**Background**

Hire companies rent lifting gear to glazing contractors, a different site every week. They need a vacuum suction lifting gripper that hangs from a crane hook, picks up a pane or smooth panel lying flat or standing, and turns and tilts it under power. The hirer's own mechanic maintains it.

**Goals**

- Lift 1,000 kg. Panes run from 2.0 x 1.1 m to 4.0 x 2.5 m, up to 40 mm thick.
- After any single leak or hose failure, still hold twice the load on clean, dry glass (EN 13155).
- After loss of power, hold the load for 5 minutes and sound an alarm.
- Tilt between upright and flat within 30 s each way. Flat means within 3° of level. Upright, the gripper hangs within 5° of plumb, loaded or empty.
- Turn the pane endlessly either way, a quarter turn within 20 s, even when gripped 75 mm off centre.
- Make 25 lifts on one charge.

**Constraints**

- Mass at most 300 kg.
- With pads upright: at most 3.2 m long and 500 mm deep, to pass between scaffold and façade.
- At most 1.8 m from the crane hook's seat to the pane's centre.
- The customer's hook needs an eye at least 45 mm wide.
- Outdoor use, 0 to 40 °C. Charging from 110 or 240 V mains.
- Worn seals are changed on site without glue.
- 40 a year, at a works cost of at most €12,000.
- The maker is a steel fabricator with a small machine shop. There is tooling money for one mould at most, and the mill takes weldments up to 0.8 m wide.

The designer's answer:

### What the pane asks of the gripper

The pane weighs 9.81 kN. With an estimated 245 kg of gripper, the hook carries 12.2 kN. Upright panes load the pads in shear, which is the hard case; flat panes pull square to them. After a leak, half the pads must do all the work.

### How many pads

I make two separate vacuum circuits, with an alarm at -0.65 bar. A 300 mm cup seals on 294 mm, so it presses with 0.0679 m² x 65 kPa = 4.4 kN. I take friction as 0.65 on clean, dry glass.

| Pads in all | One circuit in shear | Factor on 1,000 kg |
|---|---|---|
| 12 | 6 x 4.4 x 0.65 = 17.2 kN | 1.75, fails |
| 14 | 7 x 4.4 x 0.65 = 20.1 kN | 2.05 |

Fourteen it is. Each circuit's centre lies only 297/7 = 42 mm from the rotation axis. Flat, the 270 mm plate sets the limit: 7 x 3.7 = 26 kN, a factor of 2.7.

Four pads sit at the tips of long arms, six on two cross arms and four round the centre. The tip and outer cross pads slide along slots. With the tips in, all fourteen cover 1.81 x 0.94 m, so they fit the smallest pane.

### A frame that can be machined

Steel tube, sawn and welded, serves the cost aim better than machined aluminium. Each long arm is two tubes of 25 x 50 x 2 mm. With one circuit dead, a tip pad carries 9.81/7 = 1.4 kN, 660 mm beyond the fork: 925 N m on 6,700 mm³, about 140 MPa. Four rails of 40 x 50 x 3 mm carry the cross arms at about 95 MPa.

The mill takes 0.8 m. The centre plate is therefore faced with its rails on, about 650 mm wide, before the cross arms are welded. The long arms bolt on with fit bolts.

### Where the hook goes

The pane lies in front of the cabinet, so the balance moves when it is picked up.

| Hook position | Lean loaded | Lean empty |
|---|---|---|
| Above the cabinet | about 7° | small |
| Above the loaded centre of mass | 0° | about 6° |
| Between the two | about 3° | about 3° |

Only the third stays inside 5°. A cranked bail of 25 mm plate carries the lifting ring there. The arms sweep a radius of 1,314 mm and pass 26 mm under the ring's boss. The hook's seat comes 1,559 mm above the pane's centre.

### Tilting 1,000 kg

The tilt shaft lies 105 mm behind the frame. The pane's centre is 240 mm in front of the shaft, which makes 2.35 kN m; frame and carrier add about 0.2. Upright is the worst position, because the cylinders' lever is shortest there, 82.3 mm.

Two cylinders of 40 mm bore give 2 x 1,257 mm² x 14 MPa x 0.0823 m = 2.9 kN m at 140 bar; the load needs about 123 bar. One central cylinder would need a 50 mm bore near the 160 bar relief, and would stand where battery and hoses go. At 1.5 l/min, the full stroke of 248 mm takes 19 s in and 25 s out. Load-holding valves are the brake.

The cylinders push down with 31 kN while the load pulls with 11.5 kN, so each tilt bearing takes 21 kN. A bronze bush of 30 mm bore sees 25 MPa. The bushes stand 35 mm outside the middles of the blocks that hold the shaft, so its 27.9 mm necks bend with up to 740 N m, about 350 MPa. That calls for heat-treated 42CrMo4.

At full tilt, pane and gripper together have their centre of mass about 227 mm behind the hook and 1,650 mm below it, so the gripper leans 7.8°. The tilt goes 8° past flat to take that back. A pane 75 mm off centre moves the common centre of mass by 75 x 1,000/1,245 = 60 mm. The lean is then 9.9° or 5.8°, and the pane lies 1.9° short of level or 2.2° past it. With only 6° past flat, the worse direction would leave about 3.6°. At full tilt the carrier's channel passes about 5 mm under the cabinet's sides.

### Turning without end

A sealed slewing ring of 300 x 420 mm takes the overhang and leaves the centre free for a two-passage rotary union. Air crosses the joint; no wire does.

A pane 75 mm off centre needs 736 N m, and starting the largest one in 1.5 s about 155 more, before the slewing ring's friction. Two motors of 0.36 N m through 3,160:1 at 40 % efficiency give 900 N m, with 1,300 at the peak. A single drive would load its worm box with 900/10.5 = 85 N m, against a rating of 70; two share it at 43. The worms lock at rest. The motors stand parallel to the pane, which keeps the depth down.

The pinion housings shroud the mesh, but open teeth elsewhere could carry a finger to a shroud's edge. A fixed sheet guard on the carrier therefore covers the ring gear's teeth round the rim and from behind. The centre plate, which turns with the gear, covers them in front.

### Pieces, materials and processes

At 40 a year nearly everything is cut, folded, welded or machined. The one mould goes to the cups.

| Pieces | Material | Process |
|---|---|---|
| Rails, arms, channel | S355 | sawn, welded |
| Bail, carrier, centre plate, forks | S355 | laser-cut, welded, fits machined afterwards |
| Tilt blocks and caps | S355 bar | sawn, seats milled |
| Cabinet back, battery shelf, tank ends | S235 | laser-cut, folded |
| Gear guard | S235 | laser-cut, rims rolled, posts sawn and tapped, welded |
| Panel, cover | stainless 304 | laser-cut, the cover folded |
| Shafts | 42CrMo4 | turned, ground |
| Ring gear, pinions | 42CrMo4 | hobbed |
| Tilt bushes | phosphor bronze | turned |
| Pad plates, holders | aluminium 6061-T6 | laser-cut, drilled |
| Suction cups | EPDM | compression moulded |

Laser-cut parts need flat outlines. Bearing seats and pivot eyes are finished after welding, because welding moves them. The main bought parts are the slewing ring, worm drives, cylinders, power pack, pumps, valves, instruments, 55 Ah battery and a 3 t lifting ring with a 50 mm eye.

### Air, oil and wires

Each circuit has its own pump, check valve, 0.94 l tank, latching valve, filter, switch and gauge. The board is fed straight from the battery, so neither the isolator nor the stop button cuts the vacuum. A 9 V reserve sounds the alarm if the supply fails. Air hoses and motor leads leave through the cabinet's floor in slack loops, which the tilt takes up.

### Building and servicing it

Hanger, carrier and frame are welded and coated. The cabinet is filled from the back wall forward, tanks first and battery last. Slewing ring, drives and gear guard go on the carrier, which then hangs on its shaft. The cylinders come next, then the frame is screwed on, and the two pad plates that cover its screws follow. For service, a cup is stretched over its plate and hooks behind it, with no glue.

### Check against the brief

| Target | Verdict |
|---|---|
| 1,000 kg | To be proof-loaded; the calculated stresses are below yield |
| Pane range | Met at the small end: pads fit within 1.81 x 0.94 m. To be tested at the large end: drives are sized for 4.0 x 2.5 m, 40 mm thick, but the glass must clear the crane's hook block |
| Twice the load after a leak | Not shown: 2.05 averaged over a circuit, less at the farthest pad. With the pane 75 mm off centre and the arms level, a tip pad takes about 1.6 kN, a factor of 1.8. Larger cups or a deeper alarm vacuum must be worked out, then tested |
| 5 minutes without power, alarm | To be tested; depends on leakage |
| Tilt time | Met: 19 and 25 s |
| Flat within 3° | To be tested: about 0.2° past level on centre; 1.9° short or 2.2° past with the pane 75 mm off centre |
| Plumb within 5° | To be tested: about 3°, nearly 4° with the pane 75 mm off centre |
| Endless turning, quarter turn | Met for panes up to 2.9 m across the corners: no stop, about 14 s on centre. Larger ones need the sling named below, to be tested with the crane's hook block |
| 75 mm off centre | Not shown: 736 of 900 N m, before the slewing ring's friction and at an assumed 40 % efficiency; both need their makers' figures. The start draws on the peak |
| 25 lifts | To be tested: about 1.2 Ah each, 30 of 55 Ah |
| 300 kg | To be weighed: estimated 245 kg |
| Length, depth | Met: 2,830 and 436 mm |
| Hook to pane centre | Met for panes up to 2.9 m across the corners: about 1,560 mm upright, 1,730 mm flat. Missed for larger ones, which need the sling named below: about 2.5 m upright, 2.6 m flat |
| Hook eye | Met: 50 mm |
| Outdoor use | To be tested: sealed roof, foam-sealed cover; battery and tilt time at 0 °C, electronics at 40 °C |
| Mains charging | Met: built-in 110/240 V charger |
| Seals without glue | Met |
| 40 a year, one mould, 0.8 m mill | Mould and mill met: only the cups are moulded, and the centre plate is about 650 mm wide when faced. 40 a year isn't shown until the shop hours are worked out |
| €12,000 | Not costed; sawn tube, laser-cut plate and bought drives serve it, but parts and labour must be priced before release |

Trade-offs and open points:

- At a friction of 0.5 the factor falls to 1.6, and on wet glass below 1. The rating is for clean, dry glass only. Rain will catch panes on site, so a printed plate on the cabinet's cover tells the crew to wipe pane and cups dry before gripping, and to set the pane down when rain sets in. A plate can't hold a wet pane, so this hazard stays open: will the buyer bar upright lifts in rain, or must the gripper get a support under the pane's edge?
- If a tip pad takes its full share with one circuit dead, the 10 mm fork plates reach about 130 MPa at their bolt holes, and 260 MPa at twice the load. The proof load must cover this. Plates of 5 mm would reach 520 MPa at twice the load, above the 355 MPa yield of S355; an off-centre pane, which loads a tip pad harder, needs the margin that 10 mm gives.
- A 4 m pane standing on end rises past the hook, with only 100 mm from the hook's centre line to the glass. Glass that strikes the block can break and fall, so panes over 2.9 m across the corners need a sling of at least 0.9 m under the hook (4.72/2 + 0.075 - 1.56 m). Their centre then hangs about 2.5 m below the hook, and 2.6 m when flat: can the buyer accept that for these panes, instead of 1.8 m?
- Tilt and rotation have no angle sensors; the operator sets angles by eye.

The model that follows still lacks the sling and any support for wet panes, which wait for the buyer's answers, and the larger cups or deeper alarm vacuum. All three points hold up its release.

design.py (build123d, millimetres) builds the pieces and their assembly, and ends with product, the parts list, where each made piece names the folder of its shop programs. Its other words: bodies: what moves as one, the first standing still; joins: how the copies of a body hold; joints: a tree, each at 0 in the pose drawn; stops: copies that meet at the end of a range; loops: pins that close a linkage; couples: gears, screws, belts and cables; springs: their two ends; cables: drawn only; order: each copy with the way it comes from, and how far; show: about six seconds of the product at work; stands: false if it is held, hung or bolted down; mounted: what a wall, door or bench holds; bends: pressed aside as the other moves; carries: the load of its use; yearly: how many are made in a year; spec: the ratings, loads, sizes and flows of such a product; drives: what moves each axis; tools: tool points with their payload; unit: two parts of one bought reducer or screw; tolerances: datums, sizes and fits that matter, by piece. Part 1 of 4:

FILE: design.py
"""Crane-hung vacuum glass lifter, 1000 kg: fourteen pads on two circuits, electric rotation, hydraulic tilt."""

import math

from build123d import *


# The head is laid out from the rotation axis on the frame's front face: x right, y toward the glass, z up.
# The pad frame uses the same y, with u along its rails and v across them.

# ---------------------------------------------------------------- axes
TURN = 33.7
TILT_Y, TILT_Z = -105, 75
TILT_FLAT, TILT_RANGE = 90, 98  # the travel past flat takes out the lifter's lean on its hook
SWIVEL_Y = 15  # between the centres of mass, empty and loaded, so that upright pads hang within 3 degrees of plumb
PAYLOAD = 1000

# ---------------------------------------------------------------- threads: diameter, pitch, tap drill
G18 = (9.728, 0.907, 8.8)  # ISO 228 G1/8
PITCH = {3: 0.5, 4: 0.7, 5: 0.8, 6: 1, 8: 1.25, 10: 1.5, 12: 1.75, 16: 2, 24: 3}
CLEAR = {3: 3.4, 4: 4.5, 5: 5.5, 6: 6.6, 8: 9, 10: 11, 12: 13.5, 16: 17}
PORT_THREAD, PORT_DEPTH = 8, 11
EYE_THREAD, SPINDLE_THREAD, PINION_THREAD, VALVE_THREAD = (20, 26), (19, 23), (16, 20), (10, 14)  # blind holes: tapped and drilled depth
TORQUE_THREAD, STUD_THREAD = (13, 16), (19, 23)
VENT = 5  # lets welding gas and water out of closed tubes

# ---------------------------------------------------------------- pad frame
DEPTH = 50  # of all frame tubes
ARM_W, ARM_WALL, ARM_SLOT = 25, 2, 20
ARM_SPAN = 2 * ARM_W + ARM_SLOT
ARM_OFFSET = (ARM_W + ARM_SLOT) / 2
CAP_T = 5
CROSS_U, CROSS_L = 500, 1150
LONG_V, LONG_L = 155, 760
LONG_ROOT = CROSS_U + ARM_SPAN / 2
SPACER_OUT = 80  # from the long arm's middle line
FORK_T, FORK_W, FORK_IN, FORK_OUT, FORK_PITCH = 10, 70, 32, 105, 46
FORK_FIT, FORK_BOLT_L, FORK_THREAD = 13, 90, 19.5  # DIN 610 M12 fit bolt in an H7 hole
RAIL_V, RAIL_W, RAIL_WALL, RAIL_SLOT = 205, 40, 3, 15
RAIL_L = 2 * CROSS_U - ARM_SPAN
RAIL_OFFSET = (RAIL_W + RAIL_SLOT) / 2
RAIL_SIDE = RAIL_V + RAIL_OFFSET + RAIL_W / 2
CENTRE_T, CENTRE_BORE, BRIDGE_W = 10, 290, 56
TIE_U = (730, 1080)

# manifolds
MANIFOLD, MANIFOLD_L, MANIFOLD_U = 21, 400, 220
MANIFOLD_DEPTH, MANIFOLD_Y, MANIFOLD_BORE, PORT_FACE = 38, 32, 8, 12.5  # the air bore lies so far under the top and the back
COUPLING_PITCH, COUPLING_L, SLEEVE_Z, SLEEVE_L = 60, 90, 44, 24
PORT_STEPS = [(k - 1.5) * COUPLING_PITCH for k in range(4)]
FIXING_PITCH, FIXING_Y, FIXING_SINK = 360, 15, 8  # two sunk screws
RAIL_NUT_D, RAIL_NUT_L = 12, 9

# pads
PAD_D, PLATE_D, PLATE_T = 300, 270, 10
SEAL_T, SEAL_RIB, SEAL_LIP = 3, 8, 15
SEAL_RIBS = (25, 50, 100, 122)
SEAL_STRETCH = 4  # the rim's bore is moulded so much under the plate's diameter
SEAL_HOOKS, SEAL_HOOK, SEAL_GROOVE = 8, (6, 28), 1  # hooks behind the plate: number, reach and width; depth of the air groove under it
PAD_BOLTS, PAD_PORT = (160, 52), (42, 62)
HOLDER_T = 15
DISC_D, DISC_T, DISC_SCREWS = 76, 10, 52
STUD_D, STUD_PLAY, STUD_SEAT, STUD_HEAD, STUD_WASHER_T = 16, 0.1, 20, 26, 4
STUD_BUSH_D, STUD_BUSH_L, STUD_BUSH_TIGHT = 18, 10, 0.04  # ISO 3547 wrapped bush in an H7 seat
PAD_FLOAT = 6
SPRING_D, SPRING_WIRE, SPRING_COILS, SPRING_FITTED, SPRING_FREE = 26, 2.2, 3, 22, 30
SPRING_Y = DEPTH + DISC_T
HOLDER_Y = SPRING_Y + SPRING_FITTED
PLATE_Y = HOLDER_Y + HOLDER_T
GUIDE_D, GUIDE_FRONT, GUIDE_SEAT, GUIDE_RECESS = 40, -7, 8, 30  # the bolt's head lies sunk, clear of the pinions
TIP_U, PAD_PITCH, INNER_U, INNER_V = 1260, 320, 170, 297
# One half of the pads, the other half is the same turned half round: u, v, the pad's angle, its elbow's heading, the slot's angle.
PAD_HALF = [(-TIP_U, LONG_V, 90, 35, 0), (-TIP_U, -LONG_V, 195, 0, 0), (-CROSS_U, PAD_PITCH, 0, 60, 90), (-CROSS_U, 0, 315, 95, 90),
            (-CROSS_U, -PAD_PITCH, 290, -75, 90), (-INNER_U, 0, 180, -80, None), (0, -INNER_V, 180, -70, None)]
PADS = PAD_HALF + [(-u, -v, angle + 180, heading + 180, slot) for u, v, angle, heading, slot in PAD_HALF]
ELBOW_H, PAD_ELBOW_H, ELBOW_L = 16, 28, 24
AXIS_HEIGHT = TIP_U * math.sin(math.radians(TURN)) + LONG_V * math.cos(math.radians(TURN)) + PAD_D / 2  # the lowest pad is at floor level

# ---------------------------------------------------------------- slewing ring and gears
MODULE, RING_TEETH, PINION_TEETH, BACKLASH = 3, 158, 15, 0.2
SHIFT = 0.3  # profile shift: plus on the pinion, minus on the ring
RING_TIP, PINION_TIP = MODULE * (RING_TEETH / 2 + 1 - SHIFT), MODULE * (PINION_TEETH / 2 + 1 + SHIFT)
SEAT_SINK, CARRIER_SEAT, CENTRE_SEAT = 1.5, 364, (360, 486)  # both seats are faced after welding: depth and diameters
GEAR_T, GEAR_BORE, GEAR_SINK, SINK_D = 19, 364, 10.5, 18
GEAR_BACK = SEAT_SINK - CENTRE_T
GEAR_Y = GEAR_BACK - GEAR_T
SLEW_BORE, SLEW_RACE, SLEW_D, OUTER_T, INNER_T, SLEW_STEP = 300, 357, 420, 26, 24, 4
OUTER_PCD, INNER_PCD, DOWEL, DOWEL_L, DOWEL_SEAT = 398, 330, 8, 20, 7.97
OUTER_ANGLES = [15 * k for k in range(24)]
PLATE_ANGLES = [a for a in OUTER_ANGLES if 0 < min(a % 180, 180 - a % 180) <= 45]  # screws through centre plate and gear, between the rails
RAIL_ANGLES = [60, 120, 240, 300]  # through the inner rails too
FRAME_ANGLES = PLATE_ANGLES + RAIL_ANGLES
GEAR_ANGLES = [a for a in OUTER_ANGLES if a not in FRAME_ANGLES]  # sunk in the gear
GEAR_DOWELS = (22.5, 202.5)
INNER_ANGLES = [15 + 30 * k for k in range(12)]
INNER_DOWELS = (0, 180)
ACCESS_D, ACCESS_ANGLES = 20, (60, 240)  # as the frame is turned, each inner ring screw comes under one of these holes
PINION_W, PINION_Y, PINION_NECK, PINION_FILLET, PINION_SHAFT = 19, -12, 24.5, 1.5, 18
BEARING_BORE, BEARING_D, BEARING_W, BEARING_TIGHT, BEARING_FLOAT = 25, 52, 15, 0.01, 1  # 6205 on k6; it floats in an H7 seat, since the worm box locates the shaft
COLLAR_D, COLLAR_T = 32, 2
HOUSING_D, HOUSING_BORE, HOUSING_FLANGE, HOUSING_FLANGE_T, HOUSING_SPIGOT_L, SHROUD_BORE, SHROUD_MOUTH = 62, 46, 87, 10, 6, 56, 17.5
KEY_W, KEY_L, KEY_DEPTH = 6, 50, 3.5  # DIN 6885 A
GUARD_T, GUARD_GAP, GUARD_R = 2, 2, RING_TIP + 3  # sheet guard: thickness, gap behind the gear, inside radius of its rim
GUARD_POST_D, GUARD_POSTS = 12, [(-178, 148), (178, 148), (-190, -118), (190, -118)]
BOX_RATIO, HEAD_RATIO = 40, 7.5

# rotary union
UNION_D, UNION_PLAY, UNION_PILOT, UNION_FLANGE, UNION_FLANGE_T = 40, 0.1, 44, 72, 14
UNION_STEP, UNION_L, UNION_OUTSIDE = 11, 72, 70
UNION_RINGS, UNION_CHANNELS, UNION_BORES, UNION_SCREWS, UNION_VENT = (7, 29, 43, 65), (18, 54), 11.5, 29, 3
RING_CORD, RING_GROOVE, GROOVE_D, AIR_GROOVE, AIR_GROOVE_D, UNION_PASSAGE, UNION_CROSS = 2.5, 3.15, 35.7, 8, 34, 8.5, 6
UNION_GROOVES = [(z, RING_GROOVE, GROOVE_D) for z in UNION_RINGS] + [(z, AIR_GROOVE, AIR_GROOVE_D) for z in UNION_CHANNELS]
RELIEF_W, RELIEF_DEPTH, RELIEF_RAMP = 11, 1.2, 3  # round the bore at each port
TORQUE_T, TORQUE_W, TORQUE_L, TORQUE_PCD, TORQUE_PLAY = 5, 16, 96, 58, 1

# ---------------------------------------------------------------- carrier
CARRIER_T, CARRIER_BORE, CARRIER_TOP, WINDOW_TOP, WINDOW_STEP = 15, 294, 186, 119, 34
SLEW_Y = GEAR_Y - OUTER_T - SLEW_STEP
CARRIER_BACK = SLEW_Y + SEAT_SINK
CARRIER_Y = CARRIER_BACK - CARRIER_T
CARRIER_X, CHEEK_T, CHEEK_TOP, CHEEK_FOOT = 218, 12, 100, -125
FIXTURE_HOLES = (326, 284)  # four M8 threads clamp the carrier while its seat is faced, and bolts shut the lower two
ROD_Y, ROD_Z, EYE_PIN = -167, -84, 25
CHANNEL_H, CHANNEL_D, CHANNEL_WALL, CHANNEL_BACK = 45, 40, 5, -148
WEB_T, RIB_T, RIB_X = 5, 8, 74
SHELF_T, SHELF_X, SHELF_Z, SHELF_FRONT, SHIM_T = 10, 138, -170, -165, 1
CARRIER_FOOT = SHELF_Z - SHELF_T
TILT_SHAFT, BUSH_D, BUSH_FLANGE, BUSH_FLANGE_T, LUG_T, LUG_R = 30, 36, 46, 4, 25, 32
BLOCK_X, BLOCK_W, BLOCK_END, BLOCK_BOLTS, TILT_CAP_T = 82, 40, 42, 26, 25
LUG_X = BLOCK_X + BLOCK_W / 2 + 0.5 + BUSH_FLANGE_T
FIT, SHAFT_CHAMFER = 0.05, 1  # play and lead-in of ground shafts

# rotation drives: size 40 worm box, with a worm gear motor on its input
DRIVE_X = 75
DRIVE_Z = -math.sqrt((MODULE * (RING_TEETH + PINION_TEETH) / 2) ** 2 - DRIVE_X ** 2)
BRACKET_T, BRACKET_W, BRACKET_D, GUSSET_T, BRACKET_BOLTS, BRACKET_BOLT_Y = 10, 116, 80, 5, 60, -125
BRACKET_Z = CARRIER_FOOT - SHIM_T
BRACKET_DOWELS, BRACKET_DOWEL_Y = 80, -90
BOX_HALF, BOX_SPIGOT, BOX_PCD, BOX_HOLLOW, BOX_CENTRES = 36, 60, 75, 78, 40
BOX_Y = CARRIER_Y - BOX_HALF
MOTOR_X, HEAD_CENTRES, MOTOR_D, MOTOR_FOOT, MOTOR_TOP = 140, 31, 56, 18, 106

# ---------------------------------------------------------------- hanger
HALF_W, SIDE_T = 198, 5
INSIDE = HALF_W - SIDE_T
FRONT_Y, BACK_Y, FLOOR_Z, TOP_Z = -280, -80, 192, 822
WALL_T, ROOF_T = 3, 4
ROOF_Z = TOP_Z - ROOF_T
WALL_Y, DECK_Z = BACK_Y - WALL_T, FLOOR_Z + WALL_T
BEAM_H, STOP_X = 40, 176
BEAM_D, BEAM_Y, STOP_THREAD = 60, -120, 24  # solid bar
BEAM_FRONT = BEAM_Y - BEAM_D / 2
BEAM_Z = FLOOR_Z - BEAM_H / 2
TOP_BEAM, TOP_BEAM_Y, BEAM_WALL = 60, -80, 5
BAIL_T, BAIL_MARGIN = 25, 5  # it stands out round the top beam for the weld
BAIL_NECK, BAIL_THROAT, BAIL_NOSE, BAIL_BENDS = 55, 1345, 60, (30, 70)  # the arms' tips pass under its nose
BAIL_FRONT, BAIL_BACK, BAIL_FOOT = TOP_BEAM_Y - TOP_BEAM / 2 - BAIL_MARGIN, TOP_BEAM_Y + TOP_BEAM / 2 + BAIL_MARGIN, ROOF_Z - TOP_BEAM - BAIL_MARGIN
TOP_BEAM_L, BAIL_NOTCH = INSIDE - BAIL_T / 2, BAIL_T + 1
BOSS_D, BOSS_FLAT, BOSS_THREAD = 58, 25, 42
BOSS_L = BAIL_NOSE + 2 * BAIL_MARGIN
BOSS_Z = BAIL_THROAT - BAIL_MARGIN
BAR_T, BAR_W = 15, 60
BAR_END = 27  # below the eye shaft, so that the cylinder's cap swings clear under it
PIN_Y, PIN_Z = FRONT_Y + BAR_W / 2, 543
BROW_H = 8
STRIP_T, STRIP_W = 4, 16
COVER_T, COVER_TOP, COVER_FOOT = 1.5, 628, 194
FOAM_W, FOAM_T, FOAM_SQUEEZE = 6, 3, 1  # seals the cover's ledge to the panel
COVER_SCREWS = [212 + 134 * k for k in range(4)]
PANEL_T, PANEL_Y, PANEL_FOOT = 3, -260, 623
PANEL_SCREWS = [640 + 80 * k for k in range(3)]
SHEET_X = INSIDE - 0.5

# cylinders: bore 40, rod 20
EYE_W, EYE_D, CYLINDER_X = 22, 46, 230
BARREL_D, BARREL_TOP, BARREL_END, CYLINDER_PORTS, PORT_REACH = 48, 30, 355, (43, 323), 48
STROKE, PISTON_L, PISTON_FACE, ROD_NECK = 248, 27, 315, 28
CYLINDER_L = math.hypot(ROD_Y - PIN_Y, ROD_Z - PIN_Z)
EYE_SHAFT_L = 2 * (CYLINDER_X + EYE_W / 2 + 0.5)

# instruments: x, z on the panel
GAUGES, GAUGE_D, GAUGE_PCD = [(-81, 720), (81, 720)], 63, 72
METER, METER_D = (0, 724), 52
BUZZER, BEACON, TEST_BUTTON = (0, 785), (155, 661), (0, 663)
LAMPS = {"White lamp": [(-158, 785)], "Red lamp": [(-81, 785), (81, 785)], "Yellow lamp": [(158, 785)], "Green lamp": [(-158, 663)]}
ROCKERS, ROCKER_HOLE = [(-158, 724), (158, 724)], (22, 30)
RELEASE, RELEASE_STEM, RELEASE_D = (145, 530), -28, 28
SIGN, SIGN_SIZE = (-40, 530), (240, 100, 1)  # warning plate on the cover
SOCKET, SOCKET_SCREWS = (-190, 719), 78  # y, z on the right side
GLAND, PARKING, PARKING_SCREWS = (-125, 790), (-125, 590), 30  # y, z on the left side
PENDANT, PENDANT_SIZE, MAGNET_Z, MAGNET_T = (663, -155), (78, 184, 55), 55, 8
MAGNET_D = 66  # spans both tubes of the cross arm

# inside the cabinet
BATTERY, BATTERY_X, RIM_T, RIM_W = (224, 135, 178), -61, 5, 6
BATTERY_Y = WALL_Y - 12 - BATTERY[1] / 2
BATTERY_Z = DECK_Z + 45  # hoses and motor leads run under its shelf
BATTERY_TOP = BATTERY_Z + BATTERY[2]
POLE_X, POLE_Y = 88, -40
STRAP_T, STRAP_W, STRAP_X, STRAP_FOOT, STRAP_SCREW, CLINCH_D = 3, 30, -110, 27, 19, 8.7
WEBBING_W, WEBBING_T, HAND_LOOP, HAND_LOOP_X = 25, 1.5, (110, 35), 40
OUTLETS, OUTLET_D = [(-15, -207), (15, -188)], 22  # behind the cross channel's sweep
FUSES, FUSE_BOX, EARTH = (-248, 440), (40, 60, 25), (-165, 800)  # y, z on the right and the left side
ISOLATOR, CONTROLLER, CONTROLLER_SIZE = (-170, 440), (-236, 290), (70, 100, 30)  # y, z on the right side
CELL, CELL_BOX = (-250, 458), (36, 60, 25)  # y, z on the left side
EAR_T, EAR_REACH = 3, 7  # of the boxes on the sides
PACK, PACK_SCREWS, PACK_WINDOW = (121, 360), (90, 36), (60, 60)
PUMPS, PUMP_SCREWS = [(-140, 485), (-60, 485)], (50, 50)
CONTACTOR, CONTACTOR_SCREWS = (25, 495), 60
TANK_X, TANK_Z, TANK_D, TANK_WALL, TANK_L, TANK_END_T = 145, 556, 88.9, 2, 166, 6
TANK_Y, TANK_FOOT, TANK_SCREWS, TANK_SCREW_Z, TANK_PORTS = -142, 33, 64, 23, 36
VALVE_BLOCK, VALVE_ROWS, VALVE_PORTS, VALVE_SCREWS = (80, 40, 25), (566, 618), 40, (60, 26)
CHARGER, CHARGER_Y, CHARGER_SCREWS = (170, 95, 50), -167, (140, 60)
BOARD, BOARD_CORNER, BOARD_T, BOARD_Z, STANDOFF_L = (160, 100), 2, 1.6, 700, 12
BOARD_HOLES = [(x, y) for x in (-75, 0, 75) for y in (-45, 45)]
BOARD_PLUGS = {"valve A": (-46, -41), "pump A": (-31, -41), "pump B": (-16, -41), "contactor": (14, -41), "supply": (29, -41), "valve B": (44, -41), "pack": (61, -41),
               "switch A": (-70, -12), "switch B": (70, -12), "cell": (-62, -41), "controller": (69, 6), "panel": (-37, 41), "pendant": (46, 41)}

LEFT, RIGHT, FRONT, BACK, DOWN, UP = (-1, 0, 0), (1, 0, 0), (0, -1, 0), (0, 1, 0), (0, 0, -1), (0, 0, 1)
SIDES = (-1, 1)
CUT = Mode.SUBTRACT
ON_FLOOR = (Align.CENTER, Align.CENTER, Align.MIN)


# ================================================================ features
def polar(r, angle):
    return r * math.cos(math.radians(angle)), r * math.sin(math.radians(angle))


def grid(wide, high, centre=(0, 0)):
    return [(centre[0] + i * wide / 2, centre[1] + k * high / 2) for i in SIDES for k in SIDES]


def pair(pitch, centre=(0, 0)):
    return [(centre[0] + i * pitch / 2, centre[1]) for i in SIDES]


def mirrored(half):
    """A closed outline from its right half."""
    return half + [(-x, y) for x, y in reversed(half)]


def holes(d, points):
    with Locations(*points):
        Circle(d / 2, mode=CUT)


def block(x, y, z, mode=Mode.ADD):
    with Locations((x[0], y[0], z[0])):
        Box(x[1] - x[0], y[1] - y[0], z[1] - z[0], align=Align.MIN, mode=mode)


def rod(d, start, way, length, mode=Mode.ADD):
    with Locations(Plane(start, z_dir=way)):
        Cylinder(d / 2, length, align=ON_FLOOR, mode=mode)


def drilled(d, start, way, depth):
    """A blind hole with the drill's point."""
    rod(d, start, way, depth, CUT)
    with Locations(Plane(Vector(start) + Vector(way) * depth, z_dir=way)):
        Cone(d / 2, 0, 0.3 * d, align=ON_FLOOR, mode=CUT)


def tapped(d, start, way, thread, depth, core=None):
    drilled(core or round(d - PITCH[d], 1), start, way, depth)
    rod(d, start, way, thread, CUT)


def hexagon(flats, z0, z1):
    with BuildSketch(Plane.XY.offset(z0)) as section:
        RegularPolygon(flats / 2, 6, major_radius=False)
    extrude(section.sketch, z1 - z0)


def turned(profile):
    """Revolves (radius, z) points about Z."""
    with BuildSketch(Plane.XZ) as section:
        Polygon(*profile, align=None)
    revolve(section.sketch, Axis.Z)


def box_section(w, h, wall):
    with BuildSketch() as section:
        RectangleRounded(w, h, 2 * wall)
        RectangleRounded(w - 2 * wall, h - 2 * wall, wall, mode=CUT)
    return section.sketch


def folded(line, t, width):
    """Sheet that follows a centre line in XZ, centred on Y; the inside radius is one thickness."""
    with BuildSketch(Plane.XZ) as section:
        with BuildLine():
            FilletPolyline(*line, radius=1.5 * t)
        trace(line_width=t)
    extrude(section.sketch, width / 2, both=True)


def gear_outline(teeth, shift):
    """Involute teeth of 20 degrees with a tooth on +X; the flanks are arcs through points of the involute and of the hob's root fillet."""
    pitch, angle = MODULE * teeth / 2, math.radians(20)
    base, root, tip = pitch * math.cos(angle), pitch + (shift - 1.25) * MODULE, pitch + (shift + 1) * MODULE
    involute = lambda a: math.tan(a) - a
    thick = MODULE * (math.pi / 2 + 2 * shift * math.tan(angle)) - BACKLASH
    half = lambda r: math.degrees(thick / (2 * pitch) + involute(angle) - involute(math.acos(min(base / r, 1))))
    start = max(base, pitch + (shift - 1) * MODULE)
    fillet_r = min(start - root, 0.4 * MODULE)
    foot = [(root + up * fillet_r, half(start) + math.degrees(out * fillet_r / root)) for up, out in ((0, 0.9), (0.3, 0.36), (1, 0))]
    flank = [(r, half(r)) for r in (start + (tip - start) * k for k in (0, 0.2, 0.4, 0.7, 1))]
    edges = []
    for k in range(teeth):
        middle = 360 * k / teeth
        rising, falling = ([polar(r, middle + s * a) for r, a in foot + flank] for s in SIDES)
        for p in (rising, falling):
            edges += [Edge.make_three_point_arc(*p[k:k + 3]) for k in (0, 3, 5)]
            if root + fillet_r < start:
                edges.append(Edge.make_line(p[2], p[3]))
        edges.append(Edge.make_three_point_arc(rising[-1], polar(tip, middle), falling[-1]))
        edges.append(Edge.make_three_point_arc(falling[0], polar(root, middle + 180 / teeth), polar(root, middle + 360 / teeth - foot[0][1])))
    outline = Face(Wire(edges))
    return outline if outline.normal_at().Z > 0 else -outline


# ================================================================ pad frame
def make_cross_tube():
    with BuildPart() as p:
        extrude(box_section(ARM_W, DEPTH, ARM_WALL), CROSS_L / 2, both=True)
    return p.part


def make_arm_tube():
    with BuildPart() as p:
        extrude(box_section(ARM_W, DEPTH, ARM_WALL), LONG_L / 2, both=True)
    return p.part


FORK_HOLES = [s * FORK_PITCH / 2 for s in SIDES]


def make_slot_spacer():
    """Fills the cross arm's slot from the rails to the fork, whose fit bolts pass through it."""
    with BuildPart() as p:
        block((-ARM_SLOT / 2, ARM_SLOT / 2), (-DEPTH / 2, DEPTH / 2), (-FORK_W / 2, SPACER_OUT))
        for v in FORK_HOLES:
            rod(FORK_FIT, (0, DEPTH / 2, v), FRONT, DEPTH, CUT)
    return p.part


def make_arm_cap():
    with BuildPart() as p:
        with BuildSketch():
            RectangleRounded(ARM_SPAN, DEPTH, 2 * ARM_WALL)
            holes(VENT, pair(2 * ARM_OFFSET))
        extrude(amount=CAP_T)
    return p.part


def make_fork_plate():
    with BuildPart() as p:
        with BuildSketch():
            with Locations(((FORK_OUT - FORK_IN) / 2, 0)):
                RectangleRounded(FORK_OUT + FORK_IN, FORK_W, 3)
            holes(FORK_FIT, [(0, v) for v in FORK_HOLES])
        extrude(amount=FORK_T)
    return p.part


RAIL_SCREWS = [(v - RAIL_V + RAIL_OFFSET, u) for u, v in (polar(OUTER_PCD / 2, a) for a in RAIL_ANGLES[:2])]


def make_inner_rail():
    """Two of the slewing ring's screws go in through its back wall and clamp its front wall."""
    with BuildPart() as p:
        extrude(box_section(RAIL_W, DEPTH, RAIL_WALL), RAIL_L / 2, both=True)
        rod(VENT, (RAIL_W / 2, 0, 0), LEFT, RAIL_WALL, CUT)
        for x, z in RAIL_SCREWS:
            rod(CLEAR[10], (x, -DEPTH / 2, z), BACK, RAIL_WALL, CUT)
            rod(SINK_D, (x, DEPTH / 2, z), FRONT, RAIL_WALL + 1, CUT)
    return p.part


MANIFOLD_SCREWS = [s * MANIFOLD_U + k * FIXING_PITCH / 2 for s in SIDES for k in SIDES]
RAIL_NUT_HOLES = [(RAIL_W / 2, FIXING_Y - DEPTH / 2, u) for u in MANIFOLD_SCREWS]


def make_outer_rail():
    with BuildPart() as p:
        extrude(box_section(RAIL_W, DEPTH, RAIL_WALL), RAIL_L / 2, both=True)
        for hole in RAIL_NUT_HOLES:
            rod(RAIL_NUT_D + 0.2, hole, LEFT, RAIL_WALL, CUT)
    return p.part


def make_rail_nut():
    """Welded flush into the rail's wall, it gives a manifold screw its thread."""
    with BuildPart() as p:
        Cylinder(RAIL_NUT_D / 2, RAIL_NUT_L, align=ON_FLOOR)
        Hole(3)
    return p.part


GUIDES = [(u, v) for u, v, _, _, slot in PADS if slot is None]
CENTRE_CLAMPS = [(0, s * (RAIL_SIDE + 12)) for s in SIDES]  # hold the plate while its seat is faced


def make_centre_plate():
    """Ties the rails together and carries the ring gear, the union and the four inner pads."""
    with BuildPart() as p:
        with BuildSketch() as plan:
            edge, tab = RAIL_SIDE - 10, GUIDE_D / 2 + 12
            quarter = [(tab, INNER_V + GUIDE_D / 2 + 7), (tab, edge), (130, edge), (218, 80)]
            Polygon(*mirrored(quarter + [(u, -v) for u, v in reversed(quarter)])[::-1], align=None)
            fillet(plan.vertices(), 15)
            Circle(RING_TIP + 1)  # covers the gear's teeth in front
            with BuildSketch(mode=CUT) as windows:
                Circle(CENTRE_BORE / 2)
                Rectangle(BRIDGE_W, CENTRE_BORE, mode=CUT)
                holes(UNION_FLANGE + 6, [(0, 0)])
                holes(2 * tab, pair(2 * INNER_U))
            holes(UNION_PILOT + 0.3, [(0, 0)])
            holes(6, [(0, s * UNION_SCREWS) for s in SIDES])
            holes(GUIDE_D + 0.3, GUIDES)
            holes(CLEAR[10], [polar(OUTER_PCD / 2, a) for a in FRAME_ANGLES])
            holes(DOWEL, [polar(OUTER_PCD / 2, a) for a in GEAR_DOWELS])
            holes(ACCESS_D, [polar(INNER_PCD / 2, a) for a in ACCESS_ANGLES])
            holes(CLEAR[8], CENTRE_CLAMPS)
        extrude(amount=CENTRE_T)
        with BuildSketch(Plane.XY.offset(CENTRE_T)):
            Circle(CENTRE_SEAT[1] / 2)
            Circle(CENTRE_SEAT[0] / 2, mode=CUT)
        extrude(amount=-SEAT_SINK, mode=CUT)
    return p.part


GUIDE_L, GUIDE_BORE_L = SPRING_Y - GUIDE_FRONT, SPRING_Y - GUIDE_SEAT


def make_pad_guide():
    r, bore, recess = GUIDE_D / 2, STUD_BUSH_D / 2, GUIDE_RECESS / 2
    with BuildPart() as p:
        turned([(bore, 0), (r - 1, 0), (r, 1), (r, GUIDE_L - 1), (r - 1, GUIDE_L), (recess, GUIDE_L), (recess, GUIDE_BORE_L), (bore, GUIDE_BORE_L)])
    return p.part


MANIFOLD_OUTLETS = [((PORT_FACE, 0, step), LEFT) for step in PORT_STEPS]
MANIFOLD_PORTS = [((0, PORT_FACE, 0), FRONT)] + [((0, 0, s * MANIFOLD_L / 2), (0, 0, -s)) for s in SIDES]
MANIFOLD_FIXINGS = [(PORT_FACE, FIXING_Y - MANIFOLD_Y, s * FIXING_PITCH / 2) for s in SIDES]


def make_manifold():
    """One bore from end to end, plugged at both; four outlets on top and the feed at the back."""
    with BuildPart() as p:
        with BuildSketch():
            with Locations((PORT_FACE - MANIFOLD / 2, PORT_FACE - MANIFOLD_DEPTH / 2)):
                RectangleRounded(MANIFOLD, MANIFOLD_DEPTH, 1)
            holes(MANIFOLD_BORE, [(0, 0)])
        extrude(amount=MANIFOLD_L / 2, both=True)
        for mouth, inward in MANIFOLD_OUTLETS + MANIFOLD_PORTS:
            tapped(G18[0], mouth, inward, PORT_THREAD, PORT_DEPTH, G18[2])
        for hole in MANIFOLD_FIXINGS:
            rod(CLEAR[6], hole, LEFT, MANIFOLD, CUT)
            rod(11, hole, LEFT, FIXING_SINK, CUT)
    return p.part


# ================================================================ pads
def make_pad_plate():
    with BuildPart() as p:
        with BuildSketch():
            Circle(PLATE_D / 2)
            holes(8, grid(*PAD_BOLTS))
            holes(G18[0], [PAD_PORT])
        extrude(amount=PLATE_T)
    return p.part


SEAL_HOLLOW = [(0, -SEAL_T), (PLATE_D / 2 - 1, -SEAL_T), (PAD_D / 2 - 3, -SEAL_LIP)]


def make_pad_seal():
    """Stretched over the plate, it seals on the plate's edge and hooks behind it. The vacuum reaches under the plate, so the air holds that itself, and the rubber is only pressed."""
    r, lip, back, port = PLATE_D / 2, PAD_D / 2, PLATE_T + SEAL_T, math.hypot(*PAD_PORT)
    bore = (PLATE_D - SEAL_STRETCH) / 2
    with BuildPart() as p:
        with BuildSketch(Plane.XZ) as section:
            Polygon((0, 0), *SEAL_HOLLOW, (lip, -SEAL_LIP), (lip, 2 - SEAL_LIP), (r + 7, -2), (r + 6, back), (bore, back), (bore, 0), align=None)
            fillet(section.vertices().group_by(Axis.Y)[-1].sort_by(Axis.X)[-1], 4)
        revolve(axis=Axis.Z)
        with BuildSketch(Plane.XY.offset(PLATE_T)):
            with PolarLocations(bore, SEAL_HOOKS):
                Rectangle(2 * SEAL_HOOK[0], SEAL_HOOK[1])
            Circle(bore, mode=Mode.INTERSECT)
        extrude(amount=SEAL_T)
        with BuildSketch(Plane.XY.offset(-SEAL_T)):
            for rib in reversed(SEAL_RIBS):
                Circle(rib + 4)
                Circle(rib - 4, mode=CUT)
            Rectangle(PAD_D, 8, mode=CUT)
            Rectangle(8, PAD_D, mode=CUT)
        extrude(amount=SEAL_T - SEAL_RIB)
        with BuildSketch():
            Circle(math.hypot(*PAD_BOLTS) / 2 + 5)
            Circle(port - 6, mode=CUT)
        extrude(amount=-SEAL_GROOVE, mode=CUT)
        rod(10, (*PAD_PORT, 0), DOWN, SEAL_T, CUT)
    return p.part


def make_pad_holder():
    x, y = PAD_BOLTS[0] / 2 + 13, PAD_BOLTS[1] / 2 + 13
    with BuildPart() as p:
        with BuildSketch() as plan:
            Polygon(*mirrored([(25, -24), (x - 24, -y), (x, -y), (x, y), (x - 24, y), (25, 24)]), align=None)
            fillet(plan.vertices(), 12)
            holes(CLEAR[8], grid(*PAD_BOLTS))
            holes(STUD_SEAT, [(0, 0)])
        extrude(amount=HOLDER_T)
        Cone(STUD_HEAD / 2 + 0.5, STUD_SEAT / 2, (STUD_HEAD + 1 - STUD_SEAT) / 2, align=ON_FLOOR, mode=CUT)
    return p.part


def stud_profile(washer_y):
    """Countersunk head, press seat, collar that ends the float, and journal."""
    head, seat, journal = STUD_HEAD / 2, STUD_SEAT / 2 + 0.035, (STUD_D - STUD_PLAY) / 2
    collar, end = HOLDER_T + SPRING_FITTED - PAD_FLOAT, PLATE_Y - washer_y
    return [(0, 0), (head, 0), (head, 0.5), (seat, 0.5 + head - seat), (seat, HOLDER_T), (seat - 0.2, HOLDER_T + 1), (seat - 0.2, collar), (journal, collar),
            (journal, end - 1), (journal - 0.4, end), (0, end)]


def tapped_stud(washer_y):
    with BuildPart() as p:
        turned(stud_profile(washer_y))
        tapped(10, (0, 0, PLATE_Y - washer_y), DOWN, *STUD_THREAD)
    return p.part


def make_pad_stud():
    return tapped_stud(-DISC_T)


def make_short_pad_stud():
    return tapped_stud(GUIDE_SEAT)


def make_pad_spring():
    with BuildPart() as p:
        with BuildSketch():
            Circle(SPRING_D / 2)
            Circle(SPRING_D / 2 - SPRING_WIRE, mode=CUT)
        extrude(amount=SPRING_FITTED)
    return p.part


DISC_SINK = 17.9  # ISO 10642 M8


def make_front_disc():
    with BuildPart() as p:
        Cylinder(DISC_D / 2, DISC_T, align=ON_FLOOR)
        Hole(STUD_BUSH_D / 2)
        with Locations(*[(x, y, DISC_T) for x, y in pair(DISC_SCREWS)]):
            CounterSinkHole(CLEAR[8] / 2, DISC_SINK / 2, counter_sink_angle=90)
    return p.part


def make_rear_disc():
    with BuildPart() as p:
        with BuildSketch():
            Circle(DISC_D / 2)
            holes(STUD_BUSH_D, [(0, 0)])
            holes(8, pair(DISC_SCREWS))
        extrude(amount=DISC_T)
    return p.part


# ================================================================ rotation
def make_ring_gear():
    with BuildPart() as p:
        with BuildSketch():
            add(gear_outline(RING_TEETH, -SHIFT))
            holes(GEAR_BORE, [(0, 0)])
            holes(CLEAR[10], [polar(OUTER_PCD / 2, a) for a in OUTER_ANGLES])
            holes(DOWEL_SEAT, [polar(OUTER_PCD / 2, a) for a in GEAR_DOWELS])
        extrude(amount=GEAR_T)
        with Locations(*[polar(OUTER_PCD / 2, a) for a in GEAR_ANGLES]):
            Cylinder(SINK_D / 2, GEAR_SINK, align=ON_FLOOR, mode=CUT)
    return p.part


PINION_SHOULDER = PINION_Y - BOX_Y - BOX_HOLLOW / 2
PINION_L = PINION_SHOULDER + BOX_HOLLOW - 1
PINION_R, KEY_Z = PINION_SHAFT / 2 - 0.01, PINION_SHOULDER + 32
BEARING_Z, JOURNAL_R = PINION_W + COLLAR_T, (BEARING_BORE + BEARING_TIGHT) / 2
PINION_STEPS = [(COLLAR_D / 2, PINION_W), (COLLAR_D / 2, BEARING_Z), (JOURNAL_R, BEARING_Z), (JOURNAL_R, BEARING_Z + BEARING_W), (PINION_NECK / 2, BEARING_Z + BEARING_W + 1), (PINION_NECK / 2, PINION_SHOULDER)]


def make_pinion():
    """Cut on its shaft, which runs in a ball bearing right behind the teeth and is keyed in the worm box's hollow output."""
    shaft = PINION_R
    with BuildPart() as p:
        extrude(gear_outline(PINION_TEETH, SHIFT), PINION_W)
        turned([(0, PINION_W), *PINION_STEPS, (shaft, PINION_SHOULDER), (shaft, PINION_L - 1), (shaft - 1, PINION_L), (0, PINION_L)])
        fillet(p.edges().filter_by(GeomType.CIRCLE).filter_by(lambda e: abs(e.radius - shaft) < 0.01 and abs(e.center().Z - PINION_SHOULDER) < 0.01), PINION_FILLET)
        with BuildSketch(Plane.YZ.offset(PINION_SHAFT / 2 - KEY_DEPTH)):
            with Locations((0, KEY_Z)):
                SlotOverall(KEY_L, KEY_W, rotation=90)
        extrude(amount=KEY_W, mode=CUT)
        tapped(8, (0, 0, PINION_L), DOWN, *PINION_THREAD)
    return p.part


HOUSING_L = PINION_Y - CARRIER_Y - BRACKET_T
SHROUD_Z, HOUSING_SEAT_Z = HOUSING_L - PINION_W, HOUSING_L - BEARING_Z - BEARING_W - BEARING_FLOAT
HOUSING_SPIGOT_R = (BOX_SPIGOT - FIT) / 2
HOUSING_OUTSIDE = [(HOUSING_SPIGOT_R - 0.5, -HOUSING_SPIGOT_L), (HOUSING_SPIGOT_R, 0.5 - HOUSING_SPIGOT_L), (HOUSING_SPIGOT_R, 0), (HOUSING_FLANGE / 2, 0),
                   (HOUSING_FLANGE / 2, HOUSING_FLANGE_T), (HOUSING_D / 2, HOUSING_FLANGE_T), (HOUSING_D / 2, HOUSING_L - 0.5), (HOUSING_D / 2 - 0.5, HOUSING_L)]
HOUSING_INSIDE = [(SHROUD_BORE / 2 + 0.5, HOUSING_L), (SHROUD_BORE / 2, HOUSING_L - 0.5), (SHROUD_BORE / 2, SHROUD_Z - 1), (BEARING_D / 2, SHROUD_Z - 3),
                  (BEARING_D / 2, HOUSING_SEAT_Z), (HOUSING_BORE / 2, HOUSING_SEAT_Z), (HOUSING_BORE / 2, -HOUSING_SPIGOT_L)]
DRIVE_LEAN = math.degrees(math.atan2(DRIVE_X, -DRIVE_Z))
HOUSING_HOLES = [polar(BOX_PCD / 2, 45 + 90 * k + s * DRIVE_LEAN) for k in range(4) for s in SIDES]  # four for each side's drive


def make_pinion_housing():
    """Carries the pinion's bearing, and shrouds the teeth up to the ring gear at +X, so that no finger is drawn into the mesh."""
    with BuildPart() as p:
        turned(HOUSING_OUTSIDE + HOUSING_INSIDE)
        block((SHROUD_MOUTH, HOUSING_D), (-HOUSING_D, HOUSING_D), (SHROUD_Z, HOUSING_L), CUT)
        with Locations(*HOUSING_HOLES):
            Hole(CLEAR[6] / 2)
    return p.part


GUARD_Y = GEAR_Y - GUARD_GAP
GUARD_POST_L = GUARD_Y - GUARD_T - CARRIER_BACK
GUARD_GAPS = [(s * DRIVE_X, DRIVE_Z) for s in SIDES]


def make_guard_ring():
    """Covers the ring gear's teeth from behind; the pinion housings stand in its gaps."""
    with BuildPart() as p:
        with BuildSketch():
            Circle(GUARD_R + GUARD_T)
            holes(SLEW_D + 4, [(0, 0)])
            holes(HOUSING_D + 3, GUARD_GAPS)
        extrude(amount=GUARD_T)
    return p.part


def guard_rim(mode):
    """A rolled strip round the teeth: either the part between the two pinion housings, or all the rest."""
    with BuildPart() as p:
        with BuildSketch():
            Circle(GUARD_R + GUARD_T)
            with Locations((0, DRIVE_Z)):
                Rectangle(2 * DRIVE_X, HOUSING_D, mode=mode)
            holes(2 * GUARD_R, [(0, 0)])
            holes(HOUSING_D + 3, GUARD_GAPS)
        extrude(amount=PINION_Y - GUARD_Y)
    return p.part


def make_guard_rim():
    return guard_rim(CUT)


def make_short_guard_rim():
    return guard_rim(Mode.INTERSECT)


def make_guard_post():
    """Welded to the guard's ring, and screwed on from behind the carrier plate."""
    with BuildPart() as p:
        Cylinder(GUARD_POST_D / 2, GUARD_POST_L, align=ON_FLOOR)
        Hole(3)
    return p.part


VENT_BORE, VENT_Z = 7, UNION_STEP + UNION_L / 2
SPINDLE_END = UNION_STEP + UNION_L + 0.4


def make_union_spindle():
    """Two passages run from the flange to a channel each, between two O-rings of its own; the land between the circuits is vented, so that a bad ring shows on its gauge."""
    r, pilot, flange = (UNION_D - UNION_PLAY) / 2, UNION_PILOT / 2, UNION_FLANGE / 2
    with BuildPart() as p:
        turned([(0, -UNION_FLANGE_T), (flange - 1, -UNION_FLANGE_T), (flange, 1 - UNION_FLANGE_T), (flange, 0), (pilot, 0), (pilot, UNION_STEP - 0.5), (pilot - 0.5, UNION_STEP),
                (r, UNION_STEP), (r, SPINDLE_END - 2), (r - 1, SPINDLE_END), (0, SPINDLE_END)])
        for z, w, d in UNION_GROOVES:
            with BuildSketch(Plane.XY.offset(UNION_STEP + z)):
                Circle(UNION_D)
                Circle(d / 2, mode=CUT)
            extrude(amount=w / 2, both=True, mode=CUT)
        for s, z in zip(SIDES, UNION_CHANNELS):
            mouth = (s * UNION_BORES, 0, -UNION_FLANGE_T)
            tapped(G18[0], mouth, UP, PORT_THREAD, PORT_DEPTH, G18[2])
            drilled(UNION_PASSAGE, mouth, UP, UNION_FLANGE_T + UNION_STEP + z + AIR_GROOVE / 2)
            rod(UNION_CROSS, (s * UNION_BORES, 0, UNION_STEP + z), (s, 0, 0), r, CUT)
            rod(CLEAR[6], (0, s * UNION_SCREWS, 0), DOWN, UNION_FLANGE_T, CUT)
        drilled(VENT_BORE, (0, 0, -UNION_FLANGE_T), UP, UNION_FLANGE_T + VENT_Z + 2)
        rod(UNION_VENT, (0, 0, VENT_Z), BACK, r, CUT)
        tapped(12, (0, 0, SPINDLE_END), DOWN, *SPINDLE_THREAD)
    return p.part


UNION_FLAT = UNION_OUTSIDE / 2 - 1.5
RELIEFS = [[(UNION_D / 2 + out, z + along) for out, along in ((0, -RELIEF_W / 2 - RELIEF_RAMP), (RELIEF_DEPTH, -RELIEF_W / 2), (RELIEF_DEPTH, RELIEF_W / 2), (0, RELIEF_W / 2 + RELIEF_RAMP))]
           for z in UNION_CHANNELS]
TORQUE_HOLES = [polar(TORQUE_PCD / 2, a) for a in (225, 315)]


def make_union_housing():
    """Each port opens into a relief with ramps, so that no O-ring meets its edge as the housing is pushed on."""
    bore, r = UNION_D / 2, UNION_OUTSIDE / 2
    with BuildPart() as p:
        turned([(bore + 0.7, 0), (r - 1, 0), (r, 1), (r, UNION_L - 1), (r - 1, UNION_L), (bore + 0.5, UNION_L), (bore, UNION_L - 0.5), *reversed(RELIEFS[0] + RELIEFS[1]), (bore, 2)])
        block((-r, r), (UNION_FLAT, r + 1), (0, UNION_L), CUT)
        for z in UNION_CHANNELS:
            rod(G18[0], (0, UNION_FLAT, z), FRONT, UNION_FLAT - bore + 2, CUT)
        for x, y in TORQUE_HOLES:
            tapped(5, (x, y, UNION_L), DOWN, *TORQUE_THREAD)
    return p.part


def make_torque_arm():
    """Screwed to the union's housing beside its end washer; the finger stands in the web's slot."""
    with BuildPart() as p:
        with BuildSketch() as plan:
            Polygon(*mirrored([(TORQUE_W / 2, -TORQUE_L), (TORQUE_W / 2, -52), (30, -28), (30, -12)]), align=None)
            fillet(plan.vertices(), 4)
            holes(UNION_PILOT + 2, [(0, 0)])
            holes(CLEAR[5], TORQUE_HOLES)
        extrude(amount=TORQUE_T)
    return p.part


# ================================================================ carrier
def make_carrier_plate():
    with BuildPart() as p:
        with BuildSketch() as plan:
            Polygon(*mirrored([(SHELF_X + 4, CARRIER_FOOT), (CARRIER_X, CHEEK_FOOT - 3), (CARRIER_X, CHEEK_TOP + 5), (INSIDE, CARRIER_TOP)]), align=None)
            fillet(plan.vertices(), 5)
            with BuildSketch(mode=CUT) as window:
                Circle(CARRIER_BORE / 2)
                with Locations((0, WINDOW_STEP)):
                    Rectangle(CARRIER_BORE, CARRIER_BORE, align=(Align.CENTER, Align.MIN), mode=CUT)
                    Rectangle(2 * LUG_X, WINDOW_TOP - WINDOW_STEP, align=(Align.CENTER, Align.MIN))
                fillet(window.vertices().filter_by(lambda v: v.Y > 1), 6)
            holes(10, [polar(INNER_PCD / 2, a) for a in INNER_ANGLES])
            holes(DOWEL_SEAT, [polar(INNER_PCD / 2, a) for a in INNER_DOWELS])
            holes(8, grid(*FIXTURE_HOLES))
            holes(CLEAR[6], GUARD_POSTS)
        extrude(amount=CARRIER_T)
        rod(CARRIER_SEAT, (0, 0, 0), UP, SEAT_SINK, CUT)
    return p.part


RING_D, RING_T, RING_CLEAR, RING_FOOT, RING_HEAD, RING_POCKET = 400, 10, 6, -74, 148, 5
RING_POCKETS = [(d, polar(INNER_PCD / 2, a)) for d, angles in ((8.5, (15, 165, 195, 345)), (DOWEL, INNER_DOWELS)) for a in angles]


def make_carrier_ring():
    """Stiffens the plate round its window; tap and reamer run out in its pockets."""
    with BuildPart() as p:
        with BuildSketch():
            Circle(RING_D / 2)
            Polygon(*mirrored([(RING_D, RING_FOOT), (RING_D, RING_HEAD)]), align=None, mode=Mode.INTERSECT)
            with BuildSketch(mode=CUT):
                Circle(CARRIER_BORE / 2)
                with Locations((0, WINDOW_STEP)):
                    Rectangle(CARRIER_BORE, CARRIER_BORE, align=(Align.CENTER, Align.MIN), mode=CUT)
                    Rectangle(2 * (LUG_X + LUG_T + RING_CLEAR), WINDOW_TOP + RING_CLEAR - WINDOW_STEP, align=(Align.CENTER, Align.MIN))
        extrude(amount=RING_T)
        for d, place in RING_POCKETS:
            drilled(d, (*place, 0), UP, RING_POCKET)
    return p.part


def make_cheek():
    nose, half = CHANNEL_BACK - CHANNEL_D - 3, CHANNEL_H / 2 + 6
    with BuildPart() as p:
        with BuildSketch() as plan:
            Polygon((CARRIER_Y, CHEEK_FOOT), (CARRIER_Y, CHEEK_TOP), (CARRIER_Y - 15, CHEEK_TOP), (CARRIER_Y - 15, TILT_Z - 25), (nose, ROD_Z + half), (nose, ROD_Z - half), align=None)
            fillet(plan.vertices().filter_by(lambda v: v.X < CARRIER_Y - 1), 8)
            holes(EYE_PIN, [(ROD_Y, ROD_Z)])
        extrude(amount=CHEEK_T)
    return p.part


def make_tilt_lug():
    with BuildPart() as p:
        with BuildSketch():
            Circle(LUG_R)
            Rectangle(CARRIER_Y - TILT_Y, 2 * LUG_R, align=(Align.MIN, Align.CENTER))
            holes(BUSH_D, [(0, 0)])
        extrude(amount=LUG_T)
    return p.part


BUSH_TIGHT = 0.06
BUSH_BORE = TILT_SHAFT + 0.1  # pressing the bush in closes it by 0.05


def make_tilt_bush():
    bore, r = BUSH_BORE / 2, (BUSH_D + BUSH_TIGHT) / 2
    with BuildPart() as p:
        turned([(bore + 0.5, -BUSH_FLANGE_T), (BUSH_FLANGE / 2, -BUSH_FLANGE_T), (BUSH_FLANGE / 2, 0), (r, 0), (r, LUG_T - 1.5), (r - 0.5, LUG_T), (bore + 0.5, LUG_T), (bore, LUG_T - 0.5), (bore, 0.5 - BUSH_FLANGE_T)])
    return p.part


TILT_SHAFT_L = 2 * (LUG_X + LUG_T + 2)
CLAMP_BORE, NECK_PLAY, NECK_W = 28, 0.1, BLOCK_W + 1
NECK_D, NECK_HOLE, NECK_HOLE_DEPTH = CLAMP_BORE - NECK_PLAY, DOWEL + 1.5, 10
GREASE_THREAD, GREASE_HOLE, GREASE_X = (8, 17), 3, LUG_X + LUG_T / 2
WAIST, TILT_WAIST_L, EYE_WAIST_L = 0.5, 2 * BLOCK_X - NECK_W, 2 * HALF_W  # only the shafts' middles are coated, and ground so much thinner that they pass the bores


def waist(d, length):
    with BuildSketch() as section:
        Circle(d)
        Circle((d - WAIST) / 2, mode=CUT)
    extrude(section.sketch, length / 2, both=True, mode=CUT)


def make_tilt_shaft():
    """Blocks and caps shut round its two necks and the caps' dowels keep it from turning; each bush is greased from its end."""
    r = (TILT_SHAFT - FIT) / 2
    with BuildPart() as p:
        Cylinder(r, TILT_SHAFT_L)
        chamfer(p.edges().filter_by(GeomType.CIRCLE), SHAFT_CHAMFER)
        with BuildSketch(*[Plane.XY.offset(s * BLOCK_X) for s in SIDES]):
            Circle(TILT_SHAFT)
            Circle(NECK_D / 2, mode=CUT)
        extrude(amount=NECK_W / 2, both=True, mode=CUT)
        waist(TILT_SHAFT, TILT_WAIST_L)
        for s in SIDES:
            drilled(NECK_HOLE, (NECK_D / 2, 0, s * BLOCK_X), LEFT, NECK_HOLE_DEPTH)
            tapped(6, (0, 0, s * TILT_SHAFT_L / 2), (0, 0, -s), *GREASE_THREAD)
            rod(GREASE_HOLE, (r, 0, s * GREASE_X), LEFT, r, CUT)
    return p.part


def make_eye_shaft():
    with BuildPart() as p:
        Cylinder((EYE_PIN - FIT) / 2, EYE_SHAFT_L)
        chamfer(p.edges().filter_by(GeomType.CIRCLE), SHAFT_CHAMFER)
        waist(EYE_PIN, EYE_WAIST_L)
        for s in SIDES:
            tapped(12, (0, 0, s * EYE_SHAFT_L / 2), (0, 0, -s), *EYE_THREAD)
    return p.part


CHANNEL_L = 2 * (CARRIER_X - CHEEK_T)


def make_cross_channel():
    with BuildPart() as p:
        with BuildSketch():
            Rectangle(CHANNEL_H, CHANNEL_D, align=(Align.CENTER, Align.MIN))
            with Locations((0, CHANNEL_WALL)):
                Rectangle(CHANNEL_H - 2 * CHANNEL_WALL, CHANNEL_D, align=(Align.CENTER, Align.MIN), mode=CUT)
        extrude(amount=CHANNEL_L / 2, both=True)
    return p.part


TORQUE_Y = -UNION_STEP - UNION_L - TORQUE_T
BRACKET_XS = [s * DRIVE_X + k * BRACKET_BOLTS / 2 for s in SIDES for k in SIDES]
SHELF_DOWELS = [hole for s in SIDES for hole in pair(BRACKET_DOWELS, (s * DRIVE_X, BRACKET_DOWEL_Y))]
LEAD_HOLE, LEAD_HOLE_D = (100, -90), 12


def make_web():
    """Ties the channel to the plate; its slot keeps the union from turning, its holes pass the socket and the motor leads."""
    x, slot = CHANNEL_L / 2, (TORQUE_W + TORQUE_PLAY) / 2
    with BuildPart() as p:
        with BuildSketch() as plan:
            Polygon(*mirrored([(x, CHANNEL_BACK), (x, CARRIER_Y), (slot, CARRIER_Y), (slot, TORQUE_Y - 5)]), align=None)
            fillet(plan.vertices().filter_by(lambda v: abs(v.X) < TORQUE_W), 3)
            holes(28, [(x, BRACKET_BOLT_Y) for x in BRACKET_XS])
            holes(LEAD_HOLE_D, pair(2 * LEAD_HOLE[0], (0, LEAD_HOLE[1])))
        extrude(amount=WEB_T)
    return p.part


def make_rib():
    top, step = ROD_Z - WEB_T / 2, ROD_Z - CHANNEL_H / 2
    with BuildPart() as p:
        with BuildSketch():
            Polygon((CARRIER_Y, SHELF_Z), (CARRIER_Y, top), (CHANNEL_BACK, top), (CHANNEL_BACK, step), (CHANNEL_BACK - CHANNEL_D + 6, step), (SHELF_FRONT + 4, SHELF_Z), align=None)
        extrude(amount=RIB_T)
    return p.part


def make_shelf():
    with BuildPart() as p:
        with BuildSketch() as plan:
            Polygon(*mirrored([(SHELF_X, SHELF_FRONT), (SHELF_X, CARRIER_Y)]), align=None)
            fillet(plan.vertices().group_by(Axis.Y)[0], 8)
            holes(CLEAR[10], [(x, BRACKET_BOLT_Y) for x in BRACKET_XS])
            holes(DOWEL, SHELF_DOWELS)
        extrude(amount=SHELF_T)
    return p.part


BRACKET_HOLES = pair(BRACKET_BOLTS, (0, BRACKET_BOLT_Y - CARRIER_Y))
BRACKET_SEATS = pair(BRACKET_DOWELS, (0, BRACKET_DOWEL_Y - CARRIER_Y))
BOX_SCREWS = [polar(BOX_PCD / 2, 45 + 90 * k) for k in range(4)]


def make_drive_shim():
    """Sets the pinion's depth of mesh."""
    with BuildPart() as p:
        with BuildSketch():
            RectangleRounded(BRACKET_W, BRACKET_D, 3, align=(Align.CENTER, Align.MAX))
            holes(CLEAR[10], BRACKET_HOLES)
            holes(CLEAR[8], BRACKET_SEATS)
        extrude(amount=SHIM_T)
    return p.part


def make_drive_top():
    with BuildPart() as p:
        with BuildSketch():
            Rectangle(BRACKET_W, BRACKET_D, align=(Align.CENTER, Align.MAX))
            holes(10, BRACKET_HOLES)
            holes(DOWEL_SEAT, BRACKET_SEATS)
        extrude(amount=BRACKET_T)
    return p.part

def make_drive_face():
    with BuildPart() as p:
        with BuildSketch() as plan:
            Polygon(*mirrored([(BRACKET_W / 2, -50), (BRACKET_W / 2, BRACKET_Z - DRIVE_Z)]), align=None)
            fillet(plan.vertices().group_by(Axis.Y)[0], 15)
            holes(BOX_SPIGOT, [(0, 0)])
            holes(CLEAR[6], BOX_SCREWS)
        extrude(amount=BRACKET_T)
    return p.part


def make_drive_gusset():
    with BuildPart() as p:
        with BuildSketch():
            Polygon((0, 0), (-BRACKET_D, 0), (-BRACKET_D, -20), (-20, -58), (0, -58), align=None)
        extrude(amount=GUSSET_T)
    return p.part


# ================================================================ hanger
def ears(place, size):
    """The screw holes below and above a box."""
    return [(place[0], place[1] + s * (size[1] / 2 + EAR_REACH)) for s in SIDES]


FUSE_HOLES, CONTROLLER_HOLES, CELL_HOLES = ears(FUSES, FUSE_BOX), ears(CONTROLLER, CONTROLLER_SIZE), ears(CELL, CELL_BOX)


def side_outline():
    """Its foot is cut back at the front, where the cross channel comes up."""
    beam_foot, nose = FLOOR_Z - BEAM_H, TOP_BEAM_Y + TOP_BEAM / 2
    with BuildSketch() as plan:
        Polygon((FRONT_Y, FLOOR_Z - 4), (FRONT_Y + 50, FLOOR_Z - 4), (BEAM_FRONT - 10, beam_foot - 7), (BACK_Y, beam_foot - 7), (BACK_Y, ROOF_Z - TOP_BEAM - 50), (nose, ROOF_Z - TOP_BEAM - 5),
                (nose, ROOF_Z), (FRONT_Y, ROOF_Z), align=None)
        holes(EYE_PIN + 1, [(PIN_Y, PIN_Z)])
        holes(VENT + 1, [(TOP_BEAM_Y, ROOF_Z - TOP_BEAM + 12)])
    return plan.sketch


def make_left_side():
    with BuildPart() as p:
        with BuildSketch():
            add(side_outline())
            holes(16, [GLAND])
            holes(CLEAR[4], pair(PARKING_SCREWS, PARKING))
            holes(5, [EARTH])
            holes(4, CELL_HOLES)
        extrude(amount=SIDE_T)
    return p.part


SOCKET_HOLES = [(SOCKET[0], SOCKET[1] + s * SOCKET_SCREWS / 2) for s in SIDES]


def make_right_side():
    with BuildPart() as p:
        with BuildSketch():
            add(side_outline())
            holes(20, [SOCKET])
            holes(32.5, [ISOLATOR])
            holes(4, SOCKET_HOLES + FUSE_HOLES + CONTROLLER_HOLES)
        extrude(amount=SIDE_T)
    return p.part


def make_side_bar():
    rise = BAR_W / 2 - BAR_END
    with BuildPart() as p:
        with BuildSketch():
            with Locations((0, rise)):
                Circle(BAR_W / 2)
                Rectangle(BAR_W, ROOF_Z - PIN_Z - rise, align=(Align.CENTER, Align.MIN))
            holes(EYE_PIN, [(0, 0)])
        extrude(amount=BAR_T)
    return p.part


EYE_SPACER_T = CARRIER_X - HALF_W - BAR_T


def make_eye_spacer():
    with BuildPart() as p:
        with BuildSketch():
            Circle(EYE_D / 2)
            holes(EYE_PIN + 0.4, [(0, 0)])
        extrude(amount=EYE_SPACER_T)
    return p.part


def make_lower_beam():
    with BuildPart() as p:
        Box(BEAM_D, BEAM_H, 2 * INSIDE)
        for s in SIDES:
            rod(12, (-BEAM_D / 2, 0, s * STOP_X), RIGHT, BEAM_D, CUT)
            drilled(CLEAR[12], (BEAM_D / 2, 0, s * STOP_X), LEFT, BEAM_D - STOP_THREAD)
    return p.part


def make_top_beam():
    """One on each side of the bail."""
    with BuildPart() as p:
        extrude(box_section(TOP_BEAM, TOP_BEAM, BEAM_WALL), TOP_BEAM_L / 2, both=True)
    return p.part
